Subject: Motorized variable vacuum capacitor for our matching networks

We build RF matching networks for plasma chambers and need a motor-driven variable vacuum capacitor that our controller can reset whenever the plasma changes. We expect to take 2,000 a year. This is a premium product: a failed capacitor stops a chamber, so reliability comes before price.

It must adjust from 60 pF or less to at least 400 pF, in steps of 0.5 pF or finer, and cross the whole range within 3 seconds. It works at 13.56 MHz, 2.5 kV peak and 70 A rms. It must hold its setting with the power off, and give the controller a firm end position to home on. We want a million full strokes from it.

The unit hangs in an earthed box from four M5 screws on a 70 by 50 mm pattern. Both terminals are live, while the motor and chassis are earthed. One of our RF straps is held by a single M6 screw at the bottom end, on the axis. The other has two M5 holes, 22 mm apart. The room is 150 by 85 by 270 mm high, including coiled cable, and the mass limit is 2 kg.

The box has a fan but no cooling water. The terminals may reach 110 °C. Our controller supplies a 24 V stepper output at 2 A per phase and reads a 5 V two-channel encoder.

Our service people must be able to change the motor and encoder without disturbing the vacuum.

## Design

**What the numbers ask for**

Three loads set the design. Air pushes on whatever flexible wall lets the electrode move. 70 A at 13.56 MHz flows in a skin about 0.018 mm deep, so every surface in the current path must be copper or silver. And 2.5 kV must be held off three times: between the electrodes, along the outside of the insulator, and between the live capacitor and the earthed motor.

I use nested copper cups, six fixed and six moving, with 0.5 mm walls and 0.5 mm gaps. The outermost is 60 mm in diameter and the innermost 38 mm. Each of the eleven gaps gives 0.0556 pF per mm of overlap, divided by the logarithm of its radius ratio. Together that is 29.7 pF/mm, so 14.5 mm of overlap gives 430 pF before end effects.

A 1 mm gap would halve the field, but only seven gaps fit in the same ring, at 9.5 pF/mm. 400 pF then needs 42 mm of overlap. Both sets of cups grow by about 27 mm, and they stand end to end at least capacitance, so the unit becomes more than 280 mm tall. That breaks the 270 mm limit. At 0.5 mm, with the cups centred, the field is 2.5 / 0.5 = 5 kV/mm, which clean, burr-free copper in vacuum should hold.

**Moving a cup inside a sealed can**

A sliding seal would leak over a million strokes, so the moving set hangs on a metal bellows with air inside and vacuum outside. It is 316L steel, 52 by 36 mm, with twelve folds. It works between 40.2 and 55.2 mm, or 1.25 mm per fold. Three plies of 0.08 mm see about a third of the bending stress of one 0.24 mm ply. Its copper plating is 30 µm, thicker than the current's skin.

The moving set needs a guide. A guide in the vacuum would run without grease and shed particles into 0.5 mm gaps. I put it inside the bellows, on the air side: a phosphor bronze tube slides in the greased, hard-anodized bore of an aluminium tube. The bore is 20 mm by 34 mm long and stays full at both ends of travel. Play is about 0.018 mm a side. The cup rims lie up to 37 mm below the guide, so play can shift them 0.0175 + 37 × 0.035 / 34 = 0.06 mm. The jig adds 0.03 mm and the seats of cups, lower terminal and guide tube 0.08 mm, so a gap of 0.5 mm can close to 0.33 mm. The field there is 7.6 kV/mm, which is to be tested.

The aluminium tube stands 0.28 mm inside the folds, so it also cools them and keeps them straight, except for the lowest 16 mm at greatest capacitance. A ceramic pin on the axis leads the cups together at sealing and carries the plunger until the nut is fitted. In use nothing that moves touches it.

**A screw to hold against the air**

Air acts on the bellows' mean diameter of 44 mm: 1,520 mm² × 0.101 MPa = 154 N toward full mesh. With the bellows' spring this becomes 125 to 210 N. It never reverses, so it takes up thread backlash. I rate the drive at 300 N.

The screw is Tr8×1.5, in a bronze nut that the bellows keeps from turning. Ten turns give 15 mm. The lead angle is 3.8°, below the friction angle of about 5.9° at μ = 0.1, so at that friction it holds with the power off. A two-start thread of 3 mm lead would be twice as fast, but at 7.5° it would no longer hold by itself.

Torque at 300 N is 300 × 3.63 mm × tan 9.7° = 0.19 N m. A short NEMA 23 stepper of 0.6 N m gives three times that at standstill. At 300 rpm ten turns take 2 s. A 1.8° step moves 0.0075 mm, or 0.22 pF.

The nut meets the guide tube's floor at greatest capacitance and the ledge in the bearing cap at least capacitance. A 608 ball bearing in that cap carries the screw.

**Keeping 2.5 kV away from the motor**

The upper terminal, guide and lead screw are live. A moulded PEI housing, 53 mm tall, separates them from the aluminium mounting plate. Its upper and lower bolt heads stay about 33 mm apart.

The shaft must be insulated too. A rigid plastic rod would force any misalignment into the bearing. The registers from cap to housing to plate to motor allow 0.05 + 0.05 + 0.03 = 0.13 mm of offset. Two spring-steel discs, 10.7 mm apart and tilting 1°, take 0.19 mm without backlash. A PEEK spacer joins them. The narrowest air gap is 7.2 mm, between facing screw heads, and 2.5 mm of solid PEEK separates the threaded inserts.

**Making 2,000 a year**

- The can, upper cup and electrodes are deep-drawn from oxygen-free copper, which asks for an even wall and generous radii.
- The base, end plate and support plate are turned from the same copper, with spigots or recesses that locate their neighbours for brazing.
- The alumina ring and pin are pressed, fired and ground. The ring is 17 mm tall.
- Brazing softens the copper, so the terminal screws enter four stainless bushes in the end plate.
- Guide tube and bearing cap are turned aluminium. The stainless lower terminal, which has the M6 thread and holds the pin, is turned too, as are the bronze tube, nut and lead screw.
- The terminal plate is laser-cut copper, the coupling discs are laser-cut spring steel, and the bellows is hydroformed.
- Posts are cut from hexagonal brass bar. Mounting plate and hubs are milled.
- Housing and spacer are injection moulded. The housing's two windows need side cores, and both its registers are machined in one set-up.

Motor, encoder, bearing, fasteners, plugs and ties are bought.

**Order of assembly**

The fixed and moving ends are brazed separately with silver-copper at 820 °C, with graphite rings spacing the cups. Both sets can then be inspected. A jig centres one on the other, and the last joint, can to ceramic, is made in a vacuum furnace at 740 °C with silver-copper-indium, which leaves the first joints solid. The outside is then silvered.

Guide tube, nut and cap follow; the guide bore, nut and screw are greased. The screw goes in with its bearing, then the circlip. Next come terminal plate with posts, housing, coupling, mounting plate, motor and encoder. The hubs' clamp screws are tightened last, through the windows.

**Check against the brief**

- At least 400 pF: met; the cylinders alone give 430 pF. I estimate 480 pF with end effects.
- 60 pF or less: estimated 45 pF, to be tested.
- Steps of 0.5 pF: met, 0.22 pF.
- Range in 3 s: 2 s at 300 rpm; ramps and torque at speed are to be tested.
- Holding without power: not shown yet. The thread needs μ above 0.064, and its grease may bring less. Friction and vibration are to be tested; if it slips, the motor needs a brake.
- End position: a solid stop at each end, but the bearing's load in homing is still open.
- 2.5 kV and 70 A: designed for 3 kV and 80 A, to be tested.
- A million strokes: the bellows is estimated at some ten million; that and the wear of screw, nut and guide are to be tested.
- Chassis and straps: met, with four M5 threads, an M6 thread on the axis and two 5.5 mm holes 22 mm apart.
- Room: met, 136 × 74.5 × 243.5 mm with the cable hank.
- Mass: met, 1.76 kg.
- 110 °C without water: the screw's grease is for 150 °C and the retaining compound for 175 °C; the ball bearing's grease must still be specified, and bellows temperature is to be tested.
- Controller: met, with a 24 V, 2 A stepper and a 5 V encoder.
- Service: met; with the upper hub loosened through a window, motor and encoder unbolt above the housing.
- Cost: not costed.

Four weak spots remain, and the first and third must be mended before release. The bellows' estimated squirm limit is only 0.11 MPa against 0.10 MPa of air, and 0.07 MPa without its copper, so it depends on the guide tube, which doesn't reach all its folds. A stiffer bellows must be worked out, with its life and force. The short ceramic leaves little room for a higher voltage rating. Stalling on a stop at the full 0.6 N m would put about 970 N on the small bearing, and half current still gives about 485 N, where a 608 should take only some 340 N along its axis. The cap needs a stronger bearing; whether the controller can home slowly at a quarter current, about 240 N, is yet to be asked. And a cracked bellows means replacing the whole sealed capacitor.

design.py (build123d, millimetres) builds the pieces and their assembly, and ends with product, the parts list, where each made piece names the folder of its shop programs. Its other words: bodies: what moves as one, the first standing still; joins: how the copies of a body hold; joints: a tree, each at 0 in the pose drawn; flexible: thin and springy; stops: copies that meet at the end of a range; couples: gears, screws, belts and cables; springs: their two ends; order: each copy with the way it comes from, and how far; show: about six seconds of the product at work; part_of: the larger machine; in_place: wound, tied or threaded where it sits; yearly: how many are made in a year; spec: the ratings, loads, sizes and flows of such a product; harnesses: wires and cables with their ends, holds and runs, cut to length; fills: oil, gas, sand, potting or vacuum in a vessel, not drawn. Part 1 of 2:

FILE: design.py
"""Motorized variable vacuum capacitor, about 45 to 480 pF in ten turns."""
from math import acos, cos, degrees, radians, sin, tan

from build123d import *


# Fits and threads
BRAZE_GAP = 0.1  # on the diameter
FIT = 0.04  # the centring seats, off the shaft
COATED_FIT = 0.06  # on the heat tube, whose hard anodising takes up 0.025 of it
REGISTER_FIT = 0.1  # on the housing's registers, which are machined in one set-up
PRESS = 0.005  # the k5 journal of the ball bearing
EDGE, LEAD_IN = 0.3, 0.8
PITCH = {2.5: 0.45, 3: 0.5, 4: 0.7, 5: 0.8, 6: 1}
DRILL_PAST = 2  # core hole beyond a blind thread
M2_5_CLEAR, M4_CLEAR, M4_SINK = 2.7, 4.5, 8.96  # ISO 273, ISO 10642

# Vacuum envelope
BODY_D = 65
SHELL_T, SHELL_R = 0.8, 1.6  # sheet and inner radius of can and cup
BASE_LIP, BASE_EDGE = 1, 0.5
BASE_T = 4
BASE_SPIGOT = BODY_D - 2 * SHELL_T - BRAZE_GAP
CAN_H, NECK_D = 57.5, 61.5
RING_H = 17
RING_BORE = 55
CUP_D, CUP_H, FLARE_R = 60, 16.5, 1.2
CUP_HOLE = 40
END_D = CUP_D - 2 * SHELL_T - BRAZE_GAP
END_T, END_EDGE, END_SEAT_D, END_SEAT_H = 7.5, 1.6, 39, 1.4
BUSH_D, BUSH_L = 6.5, 5  # steel threads in the furnace-soft copper
BOSS_D, TERMINAL_M = 18.5, 6
BOSS_T, TERMINAL_DEPTH = 2, 8
DIMPLE_D, DIMPLE_H, DIMPLE_R, DIMPLE_ANGLE = 1.5, 0.2, 7.9, 132
STEM_D = 12  # centres both electrode sets
HOLDER_H, SOCKET_D, SOCKET_H = 18, 9.6, 5  # a thin wall, which gives as it shrinks on the ceramic

# Electrodes: two sets of nested cups
CUPS = 6  # in each set
FOIL, FOIL_R, GAP = 0.5, 1.5, 0.5
ELECTRODE_D, ELECTRODE_H = 60, 19  # the outermost cup
LEAD, TURNS = 1.5, 10  # Tr8x1.5, ISO 2904
STROKE = LEAD * TURNS
OVERLAP = STROKE - 0.5  # at full mesh
LIFT = STROKE / 2

# Guide, bellows and screw drive
PIN_D, PIN_L = 8, 30  # leads the cups into mesh at sealing and bears the plunger until the nut is on
PIN_BORE, PIN_END_GAP = 8.4, 0.5  # in use the pin touches nothing
GUIDE_D, GUIDE_L, GUIDE_END_GAP = 20, 34, 1  # greased, on the air side; it also cools the plunger
WELL_D, WELL_L = 8.5, 20  # room for the lead screw's tip and its grease
SUPPORT_D, SUPPORT_T, SPIGOT_PAST = 54, 2, 1
BELLOWS_D, BELLOWS_BORE, BELLOWS_SEAT, BELLOWS_FREE = 52, 36, 1, 50.2
HEAT_D = 35.5  # close inside the folds, to cool them and keep them straight
HEAT_FLANGE_D, HEAT_FLANGE_T, VENT_D = 38.5, 2, 2
SCREW_D, SCREW_L, RELIEF_D, RELIEF_L, COLLAR_D, COLLAR_T = 8, 32, 6, 3, 11, 1.5
LOCK_PITCH, LOCK_RELIEF_D, LOCK_RELIEF_L = 0.75, 6.8, 1.5  # M8x0.75
NUT_D, NUT_SKIRT, NUT_THREAD, NUT_RIM = 22.5, 1.5, 10.5, 3
NUT_PCD, NUT_SCREWS, NUT_SCREW_DEPTH = 14.2, 3, 7
BEARING_BORE, BEARING_D, BEARING_H = 8, 22, 7  # 608
GROOVE_D, GROOVE_W, CLIP_T = 23, 1.1, 1  # DIN 472 groove
SHAFT_D = 6.35  # as on a NEMA 23 motor
CAP_D, CAP_H, CAP_VENT_D, CAP_VENT_AT, CAP_VENT_ANGLE = 27, 40, 3, 17.5, -70
CAP_PITCH, CAP_THREAD, CAP_PILOT_L, CAP_SOCKET = 1, 6, 4, 8.8  # M27x1
CAP_BORE, LEDGE_BORE, LEDGE_T = 23, 19.5, 2.5

# Terminal plate, posts, housing and mounting plate
PLATE_W, PLATE_T, PLATE_HOLE, PLATE_CORNER, PLATE_PCD = 62, 3, 32, 3, 48
TAB_ROOT, TAB_END, TAB_W = 26, 42, 32
TAB_HOLE, TAB_HOLES_APART, TAB_HOLE_Y = 5.5, 22, 35.5
POST_AF, POST_L, POST_SQUARE = 7, 21, 46
POST_THREAD = 9
HOUSING_H, TUBE_D, TUBE_BORE = 53, 48, 43
DRAFT, FLANGE_DRAFT = 1, 0.6
FLANGE_D, FLANGE_FLATS, FLANGE_T = 74, 65, 3.8
FLOOR_T, REGISTER_D, REGISTER_H, REGISTER_DEPTH = 2.5, 47, 1.5, 1.8  # they centre the motor on the bearing cap
PAD_D, PAD_H, PAD_PCD = 10, 2.3, 63
RIB_T, RIB_REACH, RIB_Y, RIB_R = 2.4, 28, 14.5, 0.8
LAND_W, LAND_H, LAND_EDGE = 9, 0.5, 0.7
WINDOW_W, WINDOW_H, WINDOW_AT, WINDOW_R = 21, 30, 28.5, 2
MOUNT_L, MOUNT_W, MOUNT_T, MOUNT_CORNER = 85, 61, 5, 2
CHASSIS_X, CHASSIS_Y = 70, 50

# Double disc coupling
COUPLING_Z, COUPLING_ANGLE, COUPLING_PCD = 127, 30, 26
HUB_D, HUB_H, LOBE_D, LOBE_H, HUB_R = 20, 9.5, 7, 1, 3.5
BEVEL_FROM, BEVEL_ANGLE = 5, 30
SLIT_W, CLAMP_Y, CLAMP_Z, CLAMP_SEAT, CLAMP_SINK = 0.8, 6.3, 4, 3.5, 5
DISC_D, DISC_T = 35, 0.2
DISC_BORE, DISC_HOLE = 17, 3.25
SPACER_W, SPACER_H, SPACER_RELIEF = 8, 10.5, 0.8
SPACER_WEB, POCKET_L, POCKET_W = 2.5, 19, 3.4
INSERT_D, INSERT_L, DISC_WASHER_T = 4, 3, 0.5  # M3

# Motor (NEMA 23 face) and encoder
MOTOR_W, MOTOR_HOLES, MOTOR_NOTCH = 56.4, 47.14, 10
PILOT_D, PILOT_BORE, PILOT_H, MOTOR_SHAFT_L = 38.1, 38.16, 1.6, 24
MOTOR_FLANGE, FRONT_H, STATOR_H, REAR_H = 4, 11, 17.5, 10
HOOD_L, HOOD_W, HOOD_H, ROOF_T, ROOF_STEP = 12, 28, 16.5, 1.5, 0.8
HEADER_X, HEADER_H = 34.5, 3.5
ENCODER_W, ENCODER_H, ENCODER_LID, ENCODER_SCREWS, ENCODER_PORT = 20, 11.5, 3.5, 16, 4
CODE_HUB_D = 14
WASHER_T, LOCK_T, BOLT_HEAD = 0.8, 1, 3.5

# Harness: three twisted strands coiled into a hank beside the motor, and a short fourth behind it
COIL = Pos(65, -3, 203) * Rot(0, 0, -15)
COIL_RX, COIL_RZ, HANK_R, HANK_LANES = 18.5, 21.5, 4.3, 8
HANK_D, STRAND_D = 12.6, 3.5
BLACK_TIES = (0, 112)  # degrees clockwise from the top
MOTOR_LANE, CONTROL_LANE, ENCODER_LANE = -2, 1, 4
WHITE_TIES = [(560, MOTOR_LANE), (765, MOTOR_LANE), (810, MOTOR_LANE), (625, CONTROL_LANE), (680, CONTROL_LANE), (775, CONTROL_LANE)]
CRIMP_L = 8.5
CONTROL_PLUG = Pos(46, -7, 226.3) * Rot(0, 13, 0) * Rot(-80, 0, 0)
DRIVER_PLUG = Pos(57, 5, 233) * Rot(0, 0, -15) * Rot(0, 15, 0)
SIGNAL_PLUG = Pos(82, -16, 180) * Rot(0, -20, 0) * Rot(0, 0, 65) * Rot(90, 0, 0)
FEEDBACK_PLUG = Pos(50, 14, 204) * Rot(0, 0, -15) * Rot(0, -90, 0)

# Heights above the floor
Z_RING = BASE_LIP + CAN_H
Z_CUP = Z_RING + RING_H
Z_PLATE = Z_CUP + CUP_H
Z_END = Z_PLATE - SHELL_T - END_T
Z_POST = Z_PLATE + PLATE_T
Z_HOUSING = Z_POST + POST_L
Z_MOUNT = Z_HOUSING + HOUSING_H
Z_MOTOR = Z_MOUNT + MOUNT_T
Z_ENCODER = Z_MOTOR + FRONT_H + STATOR_H + REAR_H
Z_HOOD = Z_ENCODER - ROOF_STEP - ROOF_T - HOOD_H
Z_SUPPORT = BASE_T + 2 * ELECTRODE_H - OVERLAP + LIFT
Z_SLIDER = Z_SUPPORT - CUPS * FOIL - SPIGOT_PAST
Z_BELLOWS = Z_SUPPORT + SUPPORT_T
Z_PIN = HOLDER_H - SOCKET_H
Z_HEAT = Z_BELLOWS - LIFT + STROKE + GUIDE_END_GAP
Z_HEAT_FLANGE = Z_END + END_T - END_SEAT_H
Z_NUT = Z_HEAT + GUIDE_L + LIFT
Z_CAP = Z_HEAT_FLANGE + HEAT_FLANGE_T - CAP_SOCKET
NUT_L = NUT_SKIRT + NUT_THREAD + NUT_RIM
Z_BEARING = Z_NUT - LIFT + STROKE + NUT_L + LEDGE_T
Z_SPACER = COUPLING_Z + HUB_H + LOBE_H + DISC_T + SPACER_H / 2

# Lengths that follow from them
BELLOWS_L = Z_END + BELLOWS_SEAT - Z_BELLOWS
SLIDER_L = Z_NUT + NUT_SKIRT - Z_SLIDER
SPIGOT_L = Z_BELLOWS - Z_SLIDER
PIN_BORE_L = Z_PIN + PIN_L + PIN_END_GAP + LIFT - Z_SLIDER
HEAT_L = Z_HEAT_FLANGE + HEAT_FLANGE_T - Z_HEAT
BEARING_AT = Z_BEARING - Z_CAP
JOURNAL_L = BEARING_H - LOCK_RELIEF_L
HUB_AT = COUPLING_Z - Z_BEARING

UP = (Align.CENTER, Align.CENTER, Align.MIN)
FLIP = Rot(180, 0, 0)
CLAMP = Pos(0, -CLAMP_Y, CLAMP_Z) * Rot(0, 90, 0)


def boss(d, z0, z1, mode=Mode.ADD):
    """A round feature between two heights."""
    with Locations((0, 0, z0)):
        Cylinder(d / 2, z1 - z0, align=UP, mode=mode)


def bore(d, z0, z1):
    boss(d, z0, z1, Mode.SUBTRACT)


def blind_thread(m, depth):
    """A tapped hole from z = 0 upward, with its core hole and drill point."""
    core = m - PITCH[m]
    bore(m, 0, depth)
    bore(core, depth, depth + DRILL_PAST)
    with Locations((0, 0, depth + DRILL_PAST)):
        Cone(core / 2, 0, 0.3 * core, align=UP, mode=Mode.SUBTRACT)


def rims(part, *places):
    """The circular edges at each (diameter, height)."""
    return [e for e in part.edges().filter_by(GeomType.CIRCLE) for d, z in places
            if abs(e.radius - d / 2) < 0.001 and abs(e.arc_center.Z - z) < 0.001]


def make_base():
    with BuildPart() as p:
        boss(BODY_D, 0, BASE_LIP)
        boss(BASE_SPIGOT, BASE_LIP, BASE_T)
        bore(STEM_D, 0, BASE_T)
        bore(BOSS_D, 0, BOSS_T)
        chamfer(rims(p, (BODY_D, 0)), BASE_EDGE)
        chamfer(rims(p, (BASE_SPIGOT, BASE_T), (BOSS_D, 0)), EDGE)
    return p.part


def make_pin_holder():
    with BuildPart() as p:
        boss(BOSS_D - BRAZE_GAP, 0, BOSS_T)
        boss(STEM_D - FIT, BOSS_T, Z_PIN)
        boss(SOCKET_D, Z_PIN, HOLDER_H)
        bore(PIN_D, Z_PIN, HOLDER_H)
        blind_thread(TERMINAL_M, TERMINAL_DEPTH)  # M6 for the RF strap
        chamfer(rims(p, (BOSS_D - BRAZE_GAP, 0), (STEM_D - FIT, Z_PIN), (TERMINAL_M, 0)), EDGE)
        with PolarLocations(DIMPLE_R, 2, DIMPLE_ANGLE):
            bore(DIMPLE_D, 0, DIMPLE_H)
    return p.part


def electrode_size(n):
    """Diameter and height of cup n, counted from outside: even ones are fixed, odd ones move."""
    return ELECTRODE_D - 2 * n * (FOIL + GAP), ELECTRODE_H - n // 2 * FOIL


def make_electrode(n):
    d, h = electrode_size(n)
    with BuildPart() as p:
        boss(d, 0, h)
        fillet(rims(p, (d, 0)), FOIL_R + FOIL)
        offset(amount=-FOIL, openings=p.faces().sort_by(Axis.Z)[-1])
        bore(STEM_D, 0, FOIL)
    return p.part


def make_centre_pin(stock=0):
    with BuildPart() as p:
        boss(PIN_D - FIT + 2 * stock, -stock, PIN_L + stock)
        chamfer(p.edges().filter_by(GeomType.CIRCLE), LEAD_IN + 2 * stock)
    return p.part


def make_sliding_tube():
    with BuildPart() as p:
        boss(STEM_D - FIT, 0, SPIGOT_L)
        boss(GUIDE_D - COATED_FIT, SPIGOT_L, SLIDER_L)
        bore(PIN_BORE, 0, PIN_BORE_L)
        bore(WELL_D, SLIDER_L - WELL_L, SLIDER_L)
        chamfer(rims(p, (PIN_BORE, 0)), LEAD_IN)
        chamfer(rims(p, (STEM_D - FIT, 0), (GUIDE_D - COATED_FIT, SLIDER_L)), EDGE)
        with Locations(Pos(0, 0, SLIDER_L) * FLIP), PolarLocations(NUT_PCD / 2, NUT_SCREWS):
            blind_thread(2.5, NUT_SCREW_DEPTH)
    return p.part


def make_support_plate():
    top = SUPPORT_T + BELLOWS_SEAT
    with BuildPart() as p:
        boss(SUPPORT_D, 0, top)
        bore(BELLOWS_D + BRAZE_GAP, SUPPORT_T, top)  # takes the bellows' lower cuff
        bore(STEM_D, 0, top)
        chamfer(rims(p, (SUPPORT_D, top), (STEM_D, SUPPORT_T)), EDGE)
    return p.part


def make_lead_screw():
    with BuildPart() as p:
        boss(SCREW_D, -SCREW_L, -COLLAR_T - RELIEF_L)
        boss(RELIEF_D, -COLLAR_T - RELIEF_L, -COLLAR_T)
        boss(COLLAR_D, -COLLAR_T, 0)
        boss(BEARING_BORE + PRESS, 0, JOURNAL_L)  # seat of the 608 bearing
        boss(LOCK_RELIEF_D, JOURNAL_L, BEARING_H)
        boss(BEARING_BORE, BEARING_H, HUB_AT)  # the lock nut's thread; the lower hub sits on its end
        boss(SHAFT_D - FIT / 2, HUB_AT, HUB_AT + HUB_H)
        chamfer(rims(p, (SCREW_D, -SCREW_L)), LEAD_IN)
        chamfer(rims(p, (BEARING_BORE, HUB_AT), (SHAFT_D - FIT / 2, HUB_AT + HUB_H)), EDGE)
    return p.part


def make_bellows():
    with BuildPart() as p:  # the room that its folds take; it ends in a cuff at each outer crest
        boss(BELLOWS_D, 0, BELLOWS_L)
        bore(BELLOWS_BORE, 0, BELLOWS_L)
    return p.part


def can_form(inset):
    """The can's outside (inset 0) or inside (inset SHELL_T): a wall, and two arcs in to the neck."""
    arcs = 2 * SHELL_R + SHELL_T
    sweep = degrees(acos(1 - (BODY_D - NECK_D) / 2 / arcs))
    r, shoulder = BODY_D / 2 - inset, CAN_H - arcs * sin(radians(sweep))
    with BuildPart() as p:
        with BuildSketch(Plane.XZ):
            with BuildLine():
                Polyline((0, CAN_H), (0, 0), (r, 0), (r, shoulder))
                turn_in = JernArc((r, shoulder), (0, 1), SHELL_R + SHELL_T - inset, sweep)
                turn_up = JernArc(turn_in @ 1, turn_in % 1, SHELL_R + inset, -sweep)
                Line(turn_up @ 1, (0, CAN_H))
            make_face()
        revolve(axis=Axis.Z)
    return p.part


def make_can():
    with BuildPart() as p:
        add(can_form(0))
        add(can_form(SHELL_T), mode=Mode.SUBTRACT)
    return p.part


def make_ceramic_ring(stock=0):
    with BuildPart() as p:
        boss(BODY_D, -stock, RING_H + stock)
        bore(RING_BORE, -stock, RING_H + stock)
        chamfer(p.edges().filter_by(GeomType.CIRCLE), EDGE + stock)
    return p.part


def make_upper_cup():
    inside = CUP_D - 2 * SHELL_T
    with BuildPart() as p:
        with BuildSketch(Plane.XZ):
            with BuildLine() as wall:
                Polyline((CUP_HOLE / 2, CUP_H - SHELL_T), (inside / 2, CUP_H - SHELL_T), (inside / 2, 0), (BODY_D / 2, 0))
                fillet(wall.vertices().sort_by_distance((inside / 2, CUP_H))[0], SHELL_R)
                fillet(wall.vertices().sort_by_distance((inside / 2, 0))[0], FLARE_R + SHELL_T)
                offset(amount=SHELL_T, side=Side.LEFT)
            make_face()
        revolve(axis=Axis.Z)
        with PolarLocations(PLATE_PCD / 2, 4):
            bore(M4_CLEAR, CUP_H - SHELL_T, CUP_H)
    return p.part


def make_end_plate():
    with BuildPart() as p:
        boss(END_D, 0, END_T)
        bore(HEAT_D, 0, END_T)
        bore(END_SEAT_D, END_T - END_SEAT_H, END_T)
        bore(BELLOWS_D + BRAZE_GAP, 0, BELLOWS_SEAT)  # takes the bellows' upper cuff
        chamfer(rims(p, (END_D, END_T)), END_EDGE)
        chamfer(rims(p, (HEAT_D, END_T - END_SEAT_H)), EDGE)
        with PolarLocations(PLATE_PCD / 2, 4):
            bore(BUSH_D, END_T - BUSH_L, END_T)
    return p.part


def make_thread_bush():
    return make_ring(4, BUSH_D - FIT, BUSH_L)


def make_heat_tube():
    with BuildPart() as p:
        boss(HEAT_D - COATED_FIT, 0, HEAT_L)
        boss(HEAT_FLANGE_D, HEAT_L - HEAT_FLANGE_T, HEAT_L)  # the air's load seats it, and the terminal plate shuts it in
        bore(GUIDE_D, 0, GUIDE_L)
        bore(CAP_BORE, GUIDE_L, HEAT_L)  # its floor is the stop at greatest capacitance
        bore(CAP_D - CAP_PITCH, HEAT_L - CAP_SOCKET, HEAT_L)
        bore(CAP_D, HEAT_L - CAP_THREAD, HEAT_L)
        chamfer(rims(p, (HEAT_D - COATED_FIT, 0)), LEAD_IN)
        chamfer(rims(p, (GUIDE_D, 0)), EDGE)
        with Locations(Pos(0, 0, GUIDE_L + VENT_D) * Rot(0, 90, 0)):
            bore(VENT_D, 0, HEAT_D)  # the bellows breathes here
    return p.part


def make_drive_nut():
    with BuildPart() as p:
        boss(NUT_D, 0, NUT_L)
        bore(GUIDE_D, 0, NUT_SKIRT)  # centres it on the sliding tube
        bore(GUIDE_D, NUT_L - NUT_RIM, NUT_L)
        bore(SCREW_D, 0, NUT_L)
        with PolarLocations(NUT_PCD / 2, NUT_SCREWS):
            bore(M2_5_CLEAR, 0, NUT_L)
    return p.part


def make_bearing_cap():
    pilot, groove = CAP_D - CAP_PITCH - COATED_FIT, BEARING_AT + BEARING_H
    with BuildPart() as p:
        boss(pilot, 0, CAP_PILOT_L)
        boss(CAP_D, CAP_PILOT_L, CAP_H)
        bore(CAP_BORE, 0, BEARING_AT - LEDGE_T)  # its roof is the stop at least capacitance
        bore(LEDGE_BORE, 0, CAP_H)
        bore(BEARING_D, BEARING_AT, CAP_H)  # H7 seat of the 608 bearing
        bore(GROOVE_D, groove, groove + GROOVE_W)
        chamfer(rims(p, (pilot, 0), (CAP_D, CAP_PILOT_L), (CAP_D, CAP_H), (BEARING_D, CAP_H)), EDGE)
        with Locations(Pos(0, 0, CAP_VENT_AT) * Rot(0, 90, 0)):
            bore(CAP_VENT_D, 0, CAP_D)  # vent, and hold for a hook spanner
    return p.part


def plate_outline():
    side = PLATE_W / 2
    half = [(TAB_W / 2, -TAB_END), (side, -TAB_ROOT), (side, side - PLATE_CORNER), (side - PLATE_CORNER, side)]
    return half + [(-x, y) for x, y in reversed(half)]


def make_terminal_plate():
    with BuildPart() as p:
        with BuildSketch():
            Polygon(*plate_outline(), align=None)
            Circle(PLATE_HOLE / 2, mode=Mode.SUBTRACT)
            with Locations((0, -TAB_HOLE_Y)), GridLocations(TAB_HOLES_APART, 0, 2, 1):
                Circle(TAB_HOLE / 2, mode=Mode.SUBTRACT)  # M5 clearance for the RF strap
        extrude(amount=PLATE_T)
        with Locations((0, 0, PLATE_T)), PolarLocations(PLATE_PCD / 2, 4):
            CounterSinkHole(M4_CLEAR / 2, M4_SINK / 2, counter_sink_angle=90)
        with Locations(FLIP), GridLocations(POST_SQUARE, POST_SQUARE, 2, 2):
            CounterSinkHole(M4_CLEAR / 2, M4_SINK / 2, counter_sink_angle=90)
    return p.part


def make_post():
    with BuildPart() as p:
        with BuildSketch():
            RegularPolygon(POST_AF / 2, 6, major_radius=False)
        extrude(amount=POST_L)
        bore(4 - PITCH[4], 0, POST_L)
        bore(4, 0, POST_THREAD)
        bore(4, POST_L - POST_THREAD, POST_L)
    return p.part


def flange_t(x):
    """The flanges thin toward the side cores."""
    return FLANGE_T - abs(x) * tan(radians(FLANGE_DRAFT))


def housing_bore(stock):
    """It narrows down to a floor, whose hole fits the bearing cap."""
    with BuildPart() as p:
        with BuildSketch(Plane.XY.offset(HOUSING_H + REGISTER_H)):
            Circle(TUBE_BORE / 2)
        extrude(amount=FLOOR_T - HOUSING_H - REGISTER_H, taper=DRAFT)
        boss(CAP_D + REGISTER_FIT - 2 * stock, 0, FLOOR_T)
    return p.part


def make_housing(stock=0):
    top, rim = HOUSING_H - PAD_H, FLANGE_D / 2 + 1
    with BuildPart() as p:
        with BuildSketch(mode=Mode.PRIVATE) as flange:
            Circle(FLANGE_D / 2)
            Rectangle(FLANGE_D, FLANGE_FLATS, mode=Mode.INTERSECT)
        extrude(Pos(0, 0, FLANGE_T) * FLIP * flange.sketch, FLANGE_T, taper=DRAFT)
        extrude(Pos(0, 0, top - FLANGE_T) * flange.sketch, FLANGE_T, taper=DRAFT)
        with BuildSketch(Plane.XZ):
            Polygon(*[(x, flange_t(x)) for x in (-rim, 0, rim)], *[(x, top - flange_t(x)) for x in (rim, 0, -rim)], align=None)
        extrude(amount=rim, both=True, mode=Mode.SUBTRACT)
        with BuildSketch() as wall:
            with Locations((0, RIB_Y), (0, -RIB_Y)):
                for turn in (90, -90):
                    Trapezoid(RIB_T + 2 * RIB_REACH * tan(radians(DRAFT)), RIB_REACH, 90 - DRAFT, rotation=turn, align=(Align.CENTER, Align.MIN))
            Rectangle(RIB_T, 2 * RIB_REACH)
            fillet([v for v in wall.vertices() if max(abs(v.X), abs(v.Y)) > TUBE_D / 2], RIB_R)
            for turn in (90, -90):
                Trapezoid(TUBE_D + 2 * LAND_H, LAND_W / 2, 90 - DRAFT, rotation=turn, align=(Align.CENTER, Align.MIN))
            chamfer([v for v in wall.vertices() if RIB_T < abs(v.X) < LAND_W and abs(v.Y) > TUBE_BORE / 2], LAND_EDGE)
            Circle(TUBE_D / 2)
            fillet([v for v in wall.vertices() if LAND_W < abs(v.X) < TUBE_D / 2], RIB_R)
        extrude(amount=top)
        with BuildSketch(Plane.XY.offset(top)):
            Circle(TUBE_D / 2)
            with PolarLocations(PAD_PCD / 2, 6):
                Circle(PAD_D / 2)
        extrude(amount=PAD_H, taper=DRAFT)
        boss(REGISTER_D - REGISTER_FIT + 2 * stock, HOUSING_H, HOUSING_H + REGISTER_H)
        add(housing_bore(stock), mode=Mode.SUBTRACT)
        for turn in (0, 180):
            with BuildSketch(Plane.YZ.rotated((0, 0, turn)).offset(TUBE_BORE / 4)):
                with Locations((0, WINDOW_AT)):
                    RectangleRounded(WINDOW_W, WINDOW_H, WINDOW_R)
            extrude(amount=TUBE_D / 2, taper=-DRAFT, mode=Mode.SUBTRACT)
        with BuildSketch(-Plane.XY.offset(FLANGE_T)), GridLocations(POST_SQUARE, POST_SQUARE, 2, 2):
            Circle(M4_CLEAR / 2)
        extrude(amount=FLANGE_T, taper=-DRAFT, mode=Mode.SUBTRACT)
        with BuildSketch(Plane.XY.offset(top - FLANGE_T)), PolarLocations(PAD_PCD / 2, 6):
            Circle(M4_CLEAR / 2)
        extrude(amount=FLANGE_T + PAD_H, taper=-DRAFT, mode=Mode.SUBTRACT)
    return p.part


def make_mounting_plate():
    with BuildPart() as p:
        Box(MOUNT_L, MOUNT_W, MOUNT_T, align=UP)
        chamfer(p.edges().filter_by(Axis.Z), MOUNT_CORNER)
        bore(PILOT_BORE, 0, MOUNT_T)  # NEMA 23 pilot
        bore(REGISTER_D, 0, REGISTER_DEPTH)
        with GridLocations(MOTOR_HOLES, MOTOR_HOLES, 2, 2):
            bore(4, 0, MOUNT_T)
        with PolarLocations(PAD_PCD / 2, 6):
            bore(4, 0, MOUNT_T)
        with GridLocations(CHASSIS_X, CHASSIS_Y, 2, 2):
            bore(5, 0, MOUNT_T)
        chamfer(rims(p, (5, MOUNT_T)), EDGE)
    return p.part


def hub_outline():
    with BuildSketch() as s:
        Circle(HUB_D / 2)
        SlotCenterToCenter(COUPLING_PCD, LOBE_D)
        fillet([v for v in s.vertices() if abs(v.X) < HUB_D / 2], HUB_R)
    return s.sketch


def make_hub():
    with BuildPart() as p:
        extrude(hub_outline(), HUB_H)
        for side in (1, -1):  # the bevels clear the spacer's screws
            split(bisect_by=Plane(Pos(0, side * BEVEL_FROM, HUB_H) * Rot(-side * BEVEL_ANGLE, 0, 0)), keep=Keep.BOTTOM)
        with GridLocations(COUPLING_PCD, 0, 2, 1):
            boss(LOBE_D, HUB_H, HUB_H + LOBE_H)
            bore(3, 0, HUB_H + LOBE_H)
        bore(SHAFT_D, 0, HUB_H)  # NEMA 23 shaft
        Box(SLIT_W, HUB_D, HUB_H, align=(Align.CENTER, Align.MAX, Align.MIN), mode=Mode.SUBTRACT)
        with Locations(CLAMP):
            bore(2.5, -HUB_D, 0)
            bore(M2_5_CLEAR, 0, CLAMP_SEAT)
            bore(CLAMP_SINK, CLAMP_SEAT, HUB_D)
    return p.part


def make_disc():
    with BuildPart() as p:
        boss(DISC_D, 0, DISC_T)
        bore(DISC_BORE, 0, DISC_T)
        with PolarLocations(COUPLING_PCD / 2, 4):
            bore(DISC_HOLE, 0, DISC_T)
    return p.part


def make_spacer():
    seat = SPACER_H / 2
    with BuildPart() as p:
        with BuildSketch():
            SlotCenterToCenter(COUPLING_PCD, SPACER_W)
        extrude(amount=seat - SPACER_RELIEF, taper=DRAFT)
        with BuildSketch(Plane.XY.offset(seat)):
            SlotOverall(POCKET_L, POCKET_W)
        extrude(amount=SPACER_WEB / 2 - seat, taper=DRAFT, mode=Mode.SUBTRACT)
        with GridLocations(COUPLING_PCD, 0, 2, 1):
            boss(LOBE_D, 0, seat)
            bore(INSERT_D, SPACER_WEB / 2, seat)  # the web insulates the two inserts
        mirror(about=Plane.XY)
    return p.part


# Bought parts

def motor_outline():
    with BuildSketch() as s:
        Rectangle(MOTOR_W, MOTOR_W)
        with GridLocations(MOTOR_W, MOTOR_W, 2, 2):
            RectangleRounded(2 * MOTOR_NOTCH, 2 * MOTOR_NOTCH, 6, mode=Mode.SUBTRACT)
        fillet([v for v in s.vertices() if max(abs(v.X), abs(v.Y)) > MOTOR_W / 2 - 1], 2.5)
    return s.sketch


def make_motor_front():
    with BuildPart() as p:
        with BuildSketch():
            RectangleRounded(MOTOR_W, MOTOR_W, 3.5)
        extrude(amount=MOTOR_FLANGE)
        extrude(motor_outline(), FRONT_H)
        boss(PILOT_D, -PILOT_H, 0)
        bore(SHAFT_D + FIT, -PILOT_H, FRONT_H)
        with GridLocations(MOTOR_HOLES, MOTOR_HOLES, 2, 2):
            bore(M4_CLEAR, 0, MOTOR_FLANGE)
    return p.part


def make_motor_stator():
    with BuildPart() as p:
        extrude(motor_outline(), STATOR_H)
        bore(SHAFT_D + FIT, 0, STATOR_H)
    return p.part


def make_motor_rear():
    with BuildPart() as p:
        extrude(motor_outline(), REAR_H)
        fillet(p.edges().group_by(Axis.Z)[-1], 0.6)
        with BuildSketch(Plane.XY.offset(REAR_H - ROOF_STEP - ROOF_T)), Locations((MOTOR_W / 2, 0)):
            RectangleRounded(2 * HOOD_L, HOOD_W, 1.5)
        extrude(amount=ROOF_T)
        bore(SHAFT_D + FIT, 0, REAR_H)
        with PolarLocations(0, 4), Locations((15, 25, REAR_H)):
            CounterSinkHole(1.3, 2, 4, 90)  # ends of the tie screws' threads
        with GridLocations(ENCODER_SCREWS, ENCODER_SCREWS, 2, 2):
            bore(1.6, REAR_H - 5, REAR_H)
    return p.part


def make_motor_hood():
    with BuildPart() as p:
        Box(HOOD_L, HOOD_W, HOOD_H, align=(Align.MIN, Align.CENTER, Align.MIN))
        fillet(p.edges().filter_by(Axis.Z).group_by(Axis.X)[-1], 1.5)
    return p.part


def make_motor_socket():
    with BuildPart() as p:
        Box(8, 17, HEADER_H, align=UP)  # five-way header, 2.5 mm pitch
    return p.part


def make_motor_shaft():
    with BuildPart() as p:
        boss(SHAFT_D - FIT / 2, -MOTOR_SHAFT_L, Z_ENCODER - Z_MOTOR + ENCODER_H / 2)
        chamfer(p.edges().sort_by(Axis.Z)[0], LEAD_IN)
    return p.part


def make_encoder():
    with BuildPart() as p:
        with BuildSketch():
            RectangleRounded(ENCODER_W, ENCODER_W, 1.5)
        extrude(amount=ENCODER_H)
        with BuildSketch(Plane.XY.offset(ENCODER_H)):
            Circle(ENCODER_W / 2 - 0.4)
            split(bisect_by=Plane.YZ.offset(ENCODER_PORT + 1), keep=Keep.BOTTOM)
        extrude(amount=ENCODER_LID)
        fillet(p.edges().group_by(Axis.Z)[-1], 0.4)
        with Locations((ENCODER_PORT, 0, ENCODER_H)):
            Box(ENCODER_W, 12, 4, align=(Align.MIN, Align.CENTER, Align.CENTER), mode=Mode.SUBTRACT)  # eight-way socket, 1.25 mm pitch
        bore(CODE_HUB_D + 0.2, 0, ENCODER_H / 2 + 0.6)
        with GridLocations(ENCODER_SCREWS, ENCODER_SCREWS, 2, 2):
            bore(1.8, 0, ENCODER_H)
    return p.part


def make_ring(inside, outside, h):
    with BuildPart() as p:
        boss(outside, 0, h)
        bore(inside, 0, h)
    return p.part


def make_lock_washer():
    with BuildPart() as p:
        add(make_ring(4.1, 7.6, LOCK_T))
        Box(0.6, 4, LOCK_T, align=(Align.CENTER, Align.MAX, Align.MIN), mode=Mode.SUBTRACT)
    return p.part


def hex_socket(af, top, depth):
    with BuildSketch(Plane.XY.offset(top)) as s:
        RegularPolygon(af / 2, 6, major_radius=False)
    extrude(s.sketch, -depth, mode=Mode.SUBTRACT)


def hex_head(af, h):
    boss(1.16 * af, 0, h)
    chamfer(edges().filter_by(GeomType.CIRCLE), af / 10)
    with BuildSketch() as s:
        RegularPolygon(af / 2, 6, major_radius=False)
    extrude(s.sketch, h, mode=Mode.INTERSECT)


def make_bolt(length):
    with BuildPart() as p:
        hex_head(7, BOLT_HEAD)
        boss(4, -length, 0)
    return p.part


def make_lock_nut():
    with BuildPart() as p:
        hex_head(13, 4)
        Hole(BEARING_BORE / 2)
    return p.part


def make_pan_screw(m, length, head_h):
    with BuildPart() as p:
        boss(2 * m, 0, head_h)
        fillet(rims(p, (2 * m, head_h)), 0.4 * m)
        with Locations((0, 0, head_h)), PolarLocations(0, 2, 0, 180):
            Box(1.1 * m, m / 4, head_h, mode=Mode.SUBTRACT)
        boss(m, -length, 0)
    return p.part


def make_socket_screw(m, length, head_d, head_h, round_r, key):
    with BuildPart() as p:
        boss(head_d, 0, head_h)
        fillet(rims(p, (head_d, head_h)), round_r)
        hex_socket(key, head_h, 0.6 * head_h)
        boss(m, -length, 0)
    return p.part


def make_countersunk_screw(length):
    with BuildPart() as p:
        Cone(2, M4_SINK / 2, M4_SINK / 2 - 2, align=(Align.CENTER, Align.CENTER, Align.MAX))
        boss(4, -length, 0)
        hex_socket(2.5, 0, 1.8)
    return p.part


def make_insert():
    with BuildPart() as p:
        boss(INSERT_D, -INSERT_L, 0)
        bore(3, -INSERT_L, 0)
    return p.part


def make_circlip():
    with BuildPart() as p:
        add(make_ring(18, GROOVE_D, CLIP_T))
        Box(6, GROOVE_D, CLIP_T, align=(Align.CENTER, Align.MIN, Align.MIN), mode=Mode.SUBTRACT)
    return p.part


def make_cable_tie(eye, width, band, head):
    with BuildPart() as p:
        boss(eye + 2 * band, -width / 2, width / 2)
        with Locations((eye / 2 + band / 2, 0, 0)):
            Box(0.8 * head, head, head, align=(Align.MIN, Align.CENTER, Align.CENTER))
        fillet(p.edges().filter_by(Axis.X), head / 8)
        with Locations((eye / 2 + head, 0, 0)):
            Box(head, 2 * band, width, mode=Mode.SUBTRACT)
        bore(eye, -width, width)
    return p.part


def make_plug(ways, pitch, thick, rows=1):
    """A crimp housing; its wires leave at the origin, toward +x."""
    with BuildPart() as p:
        back = (Align.MAX, Align.CENTER, Align.CENTER)
        Box(CRIMP_L, ways * pitch + 1, thick, align=back)
        Box(1.5, ways * pitch + 2.3, thick, align=back)
        if rows == 1:
            with Locations((0, 0, thick / 2)):
                Box(CRIMP_L - 2, 5, 4, align=back)  # latch
                with GridLocations(0, 7, 1, 2):
                    Box(CRIMP_L - 3, 0.6, 3, align=back)  # its guards
            with Locations((-CRIMP_L / 3, 0, -thick / 2)), GridLocations(0, pitch, 1, ways):
                Box(CRIMP_L / 2, pitch / 2, 1, align=back, mode=Mode.SUBTRACT)  # windows of the contacts' lances
        with Locations(Plane.YZ.offset(-CRIMP_L)), GridLocations(pitch, pitch, ways, rows):
            Box(0.9, 0.9, CRIMP_L, mode=Mode.SUBTRACT)
    return p.part


def at(z):
    return Pos(0, 0, z)


def square(side):
    return GridLocations(side, side, 2, 2).locations


def in_coil(angle, lane=0, off=HANK_R):
    """A point of the hank; each strand moves on by one lane a turn."""
    twist, a = -radians(360 * lane + angle) / HANK_LANES, radians(angle)
    out = off * cos(twist)
    return list((COIL * Pos((COIL_RX + out) * sin(a), off * sin(twist), (COIL_RZ + out) * cos(a))).position)


def along_coil(angle):
    return list((Vector(in_coil(angle + 1, off=0)) - Vector(in_coil(angle - 1, off=0))).normalized())


def black_tie_place(angle):
    return Plane(in_coil(angle, off=0), x_dir=-Plane(COIL).y_dir, z_dir=along_coil(angle)).location * Rot(0, 0, -60)


def white_tie_place(angle, lane):
    middle = Vector(in_coil(angle, lane))
    return Plane(middle, x_dir=middle - Vector(in_coil(angle, off=0)), z_dir=along_coil(angle)).location

if __name__ == "__main__":
    turned = Rot(0, 0, COUPLING_ANGLE)
    halves = [at(Z_SPACER) * turned * Rot(0, side, 0) * at(COUPLING_Z - Z_SPACER) for side in (0, 180)]
    post_seats = [place * at(Z_HOUSING + flange_t(POST_SQUARE / 2)) for place in square(POST_SQUARE)]
    pad_seats = [Pos(place.position) * at(Z_MOUNT - PAD_H - flange_t(place.position.X)) * Rot(0, 180, 0) for place in PolarLocations(PAD_PCD / 2, 6)]
    motor_seats = [place * at(Z_MOTOR + MOTOR_FLANGE) for place in square(MOTOR_HOLES)]
    seats = post_seats + pad_seats + motor_seats
    spacer_seats = [half * place * at(HUB_H + LOBE_H) * FLIP for half in halves for place in PolarLocations(COUPLING_PCD / 2, 2, 90)]
    hub, disc, post = make_hub(), make_disc(), make_post()
    washer, lock_washer, bolt = make_ring(4.3, 8, WASHER_T), make_lock_washer(), make_bolt(12)
    assembly = Compound(children=[
        at(0) * make_base(),  # Base-1
        at(0) * make_pin_holder(),  # Pin holder-1
        at(BASE_T) * make_electrode(0),  # Fixed electrode A-1
        at(BASE_T + FOIL) * make_electrode(2),  # Fixed electrode B-1
        at(BASE_T + 2 * FOIL) * make_electrode(4),  # Fixed electrode C-1
        at(BASE_T + 3 * FOIL) * make_electrode(6),  # Fixed electrode D-1
        at(BASE_T + 4 * FOIL) * make_electrode(8),  # Fixed electrode E-1
        at(BASE_T + 5 * FOIL) * make_electrode(10),  # Fixed electrode F-1
        at(Z_SUPPORT) * FLIP * make_electrode(1),  # Moving electrode A-1
        at(Z_SUPPORT - FOIL) * FLIP * make_electrode(3),  # Moving electrode B-1
        at(Z_SUPPORT - 2 * FOIL) * FLIP * make_electrode(5),  # Moving electrode C-1
        at(Z_SUPPORT - 3 * FOIL) * FLIP * make_electrode(7),  # Moving electrode D-1
        at(Z_SUPPORT - 4 * FOIL) * FLIP * make_electrode(9),  # Moving electrode E-1
        at(Z_SUPPORT - 5 * FOIL) * FLIP * make_electrode(11),  # Moving electrode F-1
        at(Z_PIN) * make_centre_pin(),  # Centre pin-1
        at(Z_SLIDER) * make_sliding_tube(),  # Sliding tube-1
        at(Z_SUPPORT) * make_support_plate(),  # Support plate-1
        at(Z_BELLOWS) * make_bellows(),  # Bellows-1
        at(BASE_LIP) * make_can(),  # Can-1
        at(Z_RING) * make_ceramic_ring(),  # Ceramic ring-1
        at(Z_CUP) * make_upper_cup(),  # Upper cup-1
        at(Z_END) * make_end_plate(),  # End plate-1
        *[place * at(Z_END + END_T - BUSH_L) * make_thread_bush() for place in PolarLocations(PLATE_PCD / 2, 4)],  # Thread bush
        at(Z_HEAT) * make_heat_tube(),  # Heat tube-1
        at(Z_NUT) * make_drive_nut(),  # Drive nut-1
        *[place * at(Z_NUT + NUT_L - NUT_RIM) * make_socket_screw(2.5, 16, 4.5, 2.5, 0.25, 2) for place in PolarLocations(NUT_PCD / 2, NUT_SCREWS)],  # Nut screw
        at(Z_CAP) * Rot(0, 0, CAP_VENT_ANGLE) * make_bearing_cap(),  # Bearing cap-1
        at(Z_BEARING) * make_lead_screw(),  # Lead screw-1
        at(Z_BEARING) * make_ring(BEARING_BORE, 12.5, BEARING_H),  # Bearing inner ring-1
        at(Z_BEARING) * make_ring(12.9, BEARING_D, BEARING_H),  # Bearing outer ring-1
        at(Z_BEARING + BEARING_H) * make_lock_nut(),  # Lock nut-1
        at(Z_BEARING + BEARING_H) * make_circlip(),  # Circlip-1
        at(Z_PLATE) * make_terminal_plate(),  # Terminal plate-1
        *[place * at(Z_POST) * make_countersunk_screw(8) for place in PolarLocations(PLATE_PCD / 2, 4)],  # Plate screw
        *[place * at(Z_PLATE) * FLIP * make_countersunk_screw(10) for place in square(POST_SQUARE)],  # Post screw
        *[place * at(Z_POST) * post for place in square(POST_SQUARE)],  # Post
        *[half * hub for half in halves],  # Hub
        *[half * CLAMP * at(CLAMP_SEAT) * make_socket_screw(2.5, 10, 4.5, 2.5, 0.25, 2) for half in halves],  # Clamp screw
        *[half * at(HUB_H + LOBE_H) * disc for half in halves],  # Disc
        *[half * place * at(HUB_H + LOBE_H + DISC_T) * make_socket_screw(3, 6, 5.7, 1.65, 1.3, 2) for half in halves for place in PolarLocations(COUPLING_PCD / 2, 2)],  # Disc screw
        at(Z_SPACER) * turned * Rot(0, 0, 90) * make_spacer(),  # Spacer-1
        *[seat * at(-DISC_T) * make_insert() for seat in spacer_seats],  # Spacer insert
        *[seat * make_ring(3.2, 6, DISC_WASHER_T) for seat in spacer_seats],  # Spacer washer
        *[seat * at(DISC_WASHER_T) * make_socket_screw(3, 4, 5.7, 1.65, 1.3, 2) for seat in spacer_seats],  # Spacer screw
        at(Z_HOUSING) * make_housing(),  # Housing-1
        at(Z_MOUNT) * make_mounting_plate(),  # Mounting plate-1
        *[seat * washer for seat in seats],  # Washer
        *[seat * at(WASHER_T) * lock_washer for seat in seats],  # Lock washer
        *[seat * at(WASHER_T + LOCK_T) * bolt for seat in post_seats + pad_seats],  # Bolt
        *[seat * at(WASHER_T + LOCK_T) * make_pan_screw(4, 10, 3.1) for seat in motor_seats],  # Pan screw
        at(Z_MOTOR) * make_motor_front(),  # Motor front-1
        at(Z_MOTOR + FRONT_H) * make_motor_stator(),  # Motor stator-1
        at(Z_ENCODER - REAR_H) * make_motor_rear(),  # Motor rear-1
        Pos(MOTOR_W / 2, 0, Z_HOOD) * make_motor_hood(),  # Motor hood-1
        Pos(HEADER_X, 0, Z_HOOD - HEADER_H) * make_motor_socket(),  # Motor socket-1
        at(Z_MOTOR) * turned * make_motor_shaft(),  # Motor shaft-1
        at(Z_ENCODER) * make_encoder(),  # Encoder-1
        at(Z_ENCODER + 0.5) * make_ring(SHAFT_D - FIT, CODE_HUB_D, ENCODER_H / 2),  # Encoder rotor-1
        *[place * at(Z_ENCODER + ENCODER_H) * make_pan_screw(1.6, 14, 1.3) for place in square(ENCODER_SCREWS)],  # Encoder screw
        CONTROL_PLUG * make_plug(12, 2.5, 4.4),  # Control plug-1
        DRIVER_PLUG * make_plug(5, 2.5, 4.4),  # Driver plug-1
        SIGNAL_PLUG * make_plug(5, 2, 5, rows=2),  # Signal plug-1
        FEEDBACK_PLUG * make_plug(4, 2, 4),  # Feedback plug-1
        *[black_tie_place(angle) * make_cable_tie(HANK_D, 4.6, 1.2, 7.5) for angle in BLACK_TIES],  # Black tie
        *[white_tie_place(*tie) * make_cable_tie(STRAND_D, 2.5, 0.8, 4.5) for tie in WHITE_TIES],  # White tie
    ])


def made(name, material, finish, **more):
    return {name: {"folder": name.lower().replace(" ", "_"), "material": material, "finish": finish, **more}}


def thread(male, d, pitch, start, end):
    return {"male": male, "d": d, "pitch": pitch, "from": [0, 0, start], "to": [0, 0, end]}


def copies(name, last, first=1):
    return [f"{name}-{n}" for n in range(first, last + 1)]


def brazed(*stack):
    return [[a, b, "braze"] for a, b in zip(stack, stack[1:])]


def locked(piece, *screws):
    """Thread locker, on each screw that has no lock washer."""
    return [[screw, piece, "glue"] for screw in screws]


def put(*names, way=(0, 0, 1), travel=70):
    return {"put": list(names), "from": list(way), "travel": travel}


def toward(angle, length=1):
    return length * cos(radians(angle)), length * sin(radians(angle)), 0


def bolt_up(n, angle, rise):
    """Bolt n and its washers come in from the side, between the housing's flanges."""
    return [{"put": [f"{name}-{n}"], "path": [[0, 0, rise], toward(angle, 40)]} for name in ("Washer", "Lock washer", "Bolt")]


def coupling_half(n, side):
    """Hub n takes its disc, and is screwed under the spacer (side -1) or on top of it."""
    outside, inside, pair = (0, 0, side), (0, 0, -side), (2 * n, 2 * n - 1)
    steps = [put(f"Hub-{n}"), put(f"Clamp screw-{n}", way=toward(COUPLING_ANGLE, -side)), put(f"Disc-{n}", way=inside), put(*copies("Disc screw", *pair), way=inside)]
    return [{"group": f"half {n}", "steps": steps}, put(f"@half {n}", way=outside), *[put(*copies(name, *pair), way=outside) for name in ("Spacer washer", "Spacer screw")]]


def coiled(lane, start, end):
    """The way of one strand round the hank, between two angles."""
    return [in_coil(angle, lane) for angle in range(start + 20, end - 10, 20)]


def white_ties(lane):
    return {f"t{n}": {"by": f"White tie-{n}", "at": in_coil(*tie), "along": along_coil(tie[0])} for n, tie in enumerate(WHITE_TIES, 1) if tie[1] == lane}


def free_plug(copy, kind, place):
    return {"on": copy, "drawn": copy, "by": kind, "at": place.position, "out": Plane(place).x_dir, "row": Plane(place).y_dir}


BELOW = (0, 0, -1)
OFHC, STAINLESS, ALUMINIUM, ALUMINA = "copper OFHC", "stainless steel 304", "aluminium 6061-T6", "ceramic Al2O3"
SILVERED = "#cbc5ba silver"
MOTOR = "stepper motor NEMA 23, 56.4 x 38.5, double shaft, 24 V 2 A 6 W, 0.6 N m"
ENCODER = "optical encoder 20 x 20, 400 lines, 5 V 0.2 W"
FIXED = [f"Fixed electrode {letter}-1" for letter in "ABCDEF"]
MOVING = [f"Moving electrode {letter}-1" for letter in "ABCDEF"]
MOTOR_PARTS = ["Motor front-1", "Motor stator-1", "Motor rear-1", "Motor hood-1", "Motor socket-1", "Motor shaft-1"]

product = {
    "name": "Motorized variable vacuum capacitor",
    "yearly": 2000,
    "part_of": "RF matching network",
    "pieces": {
        **made("Base", OFHC, SILVERED),
        **made("Pin holder", STAINLESS, SILVERED),
        **{name: entry for copy in FIXED + MOVING for name, entry in made(copy[:-2], OFHC, "copper").items()},
        **made("Centre pin", ALUMINA, "white ceramic"),
        **made("Sliding tube", "phosphor bronze", "bronze"),
        **made("Support plate", OFHC, "copper"),
        **made("Bellows", "stainless steel 316L", "copper"),  # plated
        **made("Can", OFHC, SILVERED),
        **made("Ceramic ring", ALUMINA, "white ceramic"),
        **made("Upper cup", OFHC, SILVERED),
        **made("End plate", OFHC, "copper"),
        **made("Thread bush", STAINLESS, "nickel"),
        **made("Heat tube", ALUMINIUM, "grey anodised", threads=[thread(False, CAP_D, CAP_PITCH, HEAT_L, HEAT_L - CAP_THREAD)]),
        **made("Drive nut", "bronze CuSn12", "bronze", threads=[thread(False, SCREW_D, LEAD, NUT_SKIRT, NUT_L - NUT_RIM)]),
        **made("Lead screw", STAINLESS, "stainless steel", threads=[thread(True, SCREW_D, LEAD, -SCREW_L, -COLLAR_T - RELIEF_L), thread(True, BEARING_BORE, LOCK_PITCH, HUB_AT, BEARING_H)]),
        **made("Bearing cap", ALUMINIUM, "black anodised", threads=[thread(True, CAP_D, CAP_PITCH, CAP_PILOT_L, CAP_PILOT_L + CAP_THREAD)]),
        **made("Terminal plate", "copper ETP", "copper"),
        **made("Post", "brass C360", "nickel"),
        **made("Hub", ALUMINIUM, "aluminium"),
        **made("Disc", "stainless spring steel 301", "stainless steel"),
        **made("Spacer", "PEEK", "#9c8f6a plastic"),
        **made("Housing", "PEI", "#d69800 clear plastic"),
        **made("Mounting plate", ALUMINIUM, "aluminium"),
        "Bearing inner ring": {"bought": "BEARING 608"},  # shielded, greased for life
        "Bearing outer ring": {"bought": "BEARING 608"},
        "Lock nut": {"bought": "ISO4035 M8x0.75", "finish": "stainless steel"},
        "Circlip": {"bought": "inverted internal circlip JV 22 x 1", "material": "spring steel", "finish": "blackened steel", "grams": 1, "flexible": True},
        "Nut screw": {"bought": "ISO4762 M2.5x16", "finish": "stainless steel"},
        "Clamp screw": {"bought": "ISO4762 M2.5x10"},
        "Spacer insert": {"bought": "INSERT M3x3"},
        "Spacer washer": {"bought": "small plain washer JIS B 1256, 3.2 x 6 x 0.5", "material": "stainless steel", "finish": "stainless steel", "grams": 0.1},
        "Spacer screw": {"bought": "ISO7380 M3x4", "finish": "stainless steel"},
        "Disc screw": {"bought": "ISO7380 M3x6", "finish": "stainless steel"},
        "Plate screw": {"bought": "ISO10642 M4x8", "finish": "stainless steel"},
        "Post screw": {"bought": "ISO10642 M4x10", "finish": "stainless steel"},
        "Bolt": {"bought": "hexagon upset bolt JIS B 1187, M4x12", "material": "stainless steel", "finish": "stainless steel", "grams": 2.1,
                 "threads": [thread(True, 4, PITCH[4], 0, -12)]},
        "Pan screw": {"bought": "ISO7045 M4x10", "finish": "stainless steel"},
        "Encoder screw": {"bought": "ISO7045 M1.6x14", "finish": "stainless steel"},
        "Washer": {"bought": "small plain washer JIS B 1256, 4.3 x 8 x 0.8", "material": "stainless steel", "finish": "stainless steel", "grams": 0.2},
        "Lock washer": {"bought": "split lock washer JIS B 1251, 4.1 x 7.6 x 1", "material": "stainless steel", "finish": "stainless steel", "grams": 0.2},
        "Motor front": {"bought": MOTOR, "material": "aluminium", "finish": "aluminium", "grams": 65},
        "Motor stator": {"bought": MOTOR, "material": "steel", "finish": "black paint", "grams": 300},
        "Motor rear": {"bought": MOTOR, "material": "aluminium", "finish": "aluminium", "grams": 55,
                       "threads": [{"male": False, "d": 1.6, "pitch": 0.35, "from": (place * at(REAR_H)).position, "to": (place * at(REAR_H - 5)).position} for place in square(ENCODER_SCREWS)]},
        "Motor hood": {"bought": MOTOR, "material": "PBT", "finish": "black plastic", "grams": 5},
        "Motor socket": {"bought": MOTOR, "material": "PA6", "finish": "white plastic", "grams": 1},
        "Motor shaft": {"bought": MOTOR, "material": "steel", "finish": "steel", "grams": 16},
        "Encoder": {"bought": ENCODER, "material": "PBT", "finish": "black plastic", "grams": 7},
        "Encoder rotor": {"bought": ENCODER, "material": "PC", "finish": "black plastic", "grams": 0.8},  # push-on hub of the code disc
        "Control plug": {"bought": "crimp housing JST XA 12", "material": "PA6", "finish": "white plastic", "grams": 1.5},
        "Driver plug": {"bought": "crimp housing JST XA 5", "material": "PA6", "finish": "white plastic", "grams": 0.6},
        "Signal plug": {"bought": "crimp housing DF11 2x5", "material": "PA6", "finish": "black plastic", "grams": 0.5},
        "Feedback plug": {"bought": "crimp housing JST PA 4", "material": "PA6", "finish": "white plastic", "grams": 0.4},
        "Black tie": {"bought": "cable tie 4.6 x 100", "material": "PA6", "finish": "black plastic", "grams": 0.6},
        "White tie": {"bought": "cable tie 2.5 x 100", "material": "PA6", "finish": "white plastic", "grams": 0.1},
    },
    "bodies": {
        "frame": [],
        "rotor": ["Motor shaft-1", "Encoder rotor-1", "Lead screw-1", "Bearing inner ring-1", "Lock nut-1", *copies("Hub", 2), *copies("Clamp screw", 2),
                  "Spacer-1", *copies("Spacer insert", 4), *copies("Spacer washer", 4), *copies("Spacer screw", 4),
                  *copies("Disc", 2), *copies("Disc screw", 4)],  # one body, though the discs flex to take up misalignment
        "plunger": ["Sliding tube-1", "Support plate-1", "Drive nut-1", *copies("Nut screw", NUT_SCREWS), *MOVING],
    },
    "joins": [
        *brazed("Centre pin-1", "Pin holder-1", "Base-1", *FIXED),
        *brazed("Sliding tube-1", "Support plate-1", *MOVING, "Sliding tube-1"),
        *brazed("Base-1", "Can-1", "Ceramic ring-1", "Upper cup-1", "End plate-1"), *[[bush, "End plate-1", "braze"] for bush in copies("Thread bush", 4)],
        *brazed("End plate-1", "Bellows-1"),  # its other end is brazed into the support plate, which stands under springs
        ["Heat tube-1", "End plate-1", "glue"],  # retaining compound for 175 C, which also passes the heat on
        *locked("Heat tube-1", "Bearing cap-1"), *locked("Lead screw-1", "Lock nut-1"), *locked("Sliding tube-1", *copies("Nut screw", NUT_SCREWS)),
        *locked("Hub-1", "Clamp screw-1", *copies("Disc screw", 2)), *locked("Hub-2", "Clamp screw-2", *copies("Disc screw", 4, 3)),
        *[join for piece, screw in (("Post", "Post screw"), ("Thread bush", "Plate screw"), ("Spacer insert", "Spacer screw"))
          for n in range(1, 5) for join in locked(f"{piece}-{n}", f"{screw}-{n}")], *locked("Motor rear-1", *copies("Encoder screw", 4)),
        ["Hub-1", "Lead screw-1", "clamp"], ["Hub-2", "Motor shaft-1", "clamp"], *[[insert, "Spacer-1", "press"] for insert in copies("Spacer insert", 4)],
        ["Bearing inner ring-1", "Lead screw-1", "press"], ["Circlip-1", "Bearing cap-1", "snap"], ["Encoder rotor-1", "Motor shaft-1", "press"],
    ],
    "joints": [
        {"name": "drive", "type": "hinge", "on": "frame", "moves": "rotor", "at": [0, 0, Z_BEARING], "axis": BELOW, "range": [-360 * LIFT / LEAD, 360 * (STROKE - LIFT) / LEAD]},
        {"name": "lift", "type": "slide", "on": "frame", "moves": "plunger", "at": [0, 0, Z_SUPPORT], "axis": [0, 0, 1], "range": [-LIFT, STROKE - LIFT]},  # the bellows keeps it from turning
    ],
    "couples": [{"follows": "lift", "drive": "drive", "ratio": LEAD / 360, "between": ["Drive nut-1", "Lead screw-1"]}],
    "stops": [{"joint": "lift", "at": -LIFT, "between": ["Drive nut-1", "Heat tube-1"]},
              {"joint": "lift", "at": STROKE - LIFT, "between": ["Drive nut-1", "Bearing cap-1"]}],
    "springs": [{"copy": "Bellows-1", "from": ["plunger", [0, 0, Z_BELLOWS]], "to": ["frame", [0, 0, Z_BELLOWS + BELLOWS_L]]}],  # the air in it adds 154 N toward full mesh
    "fills": [{"in": "Can-1", "of": "vacuum", "litres": 0.12}, {"in": "Sliding tube-1", "of": "molybdenum disulphide grease", "litres": 0.0002}],
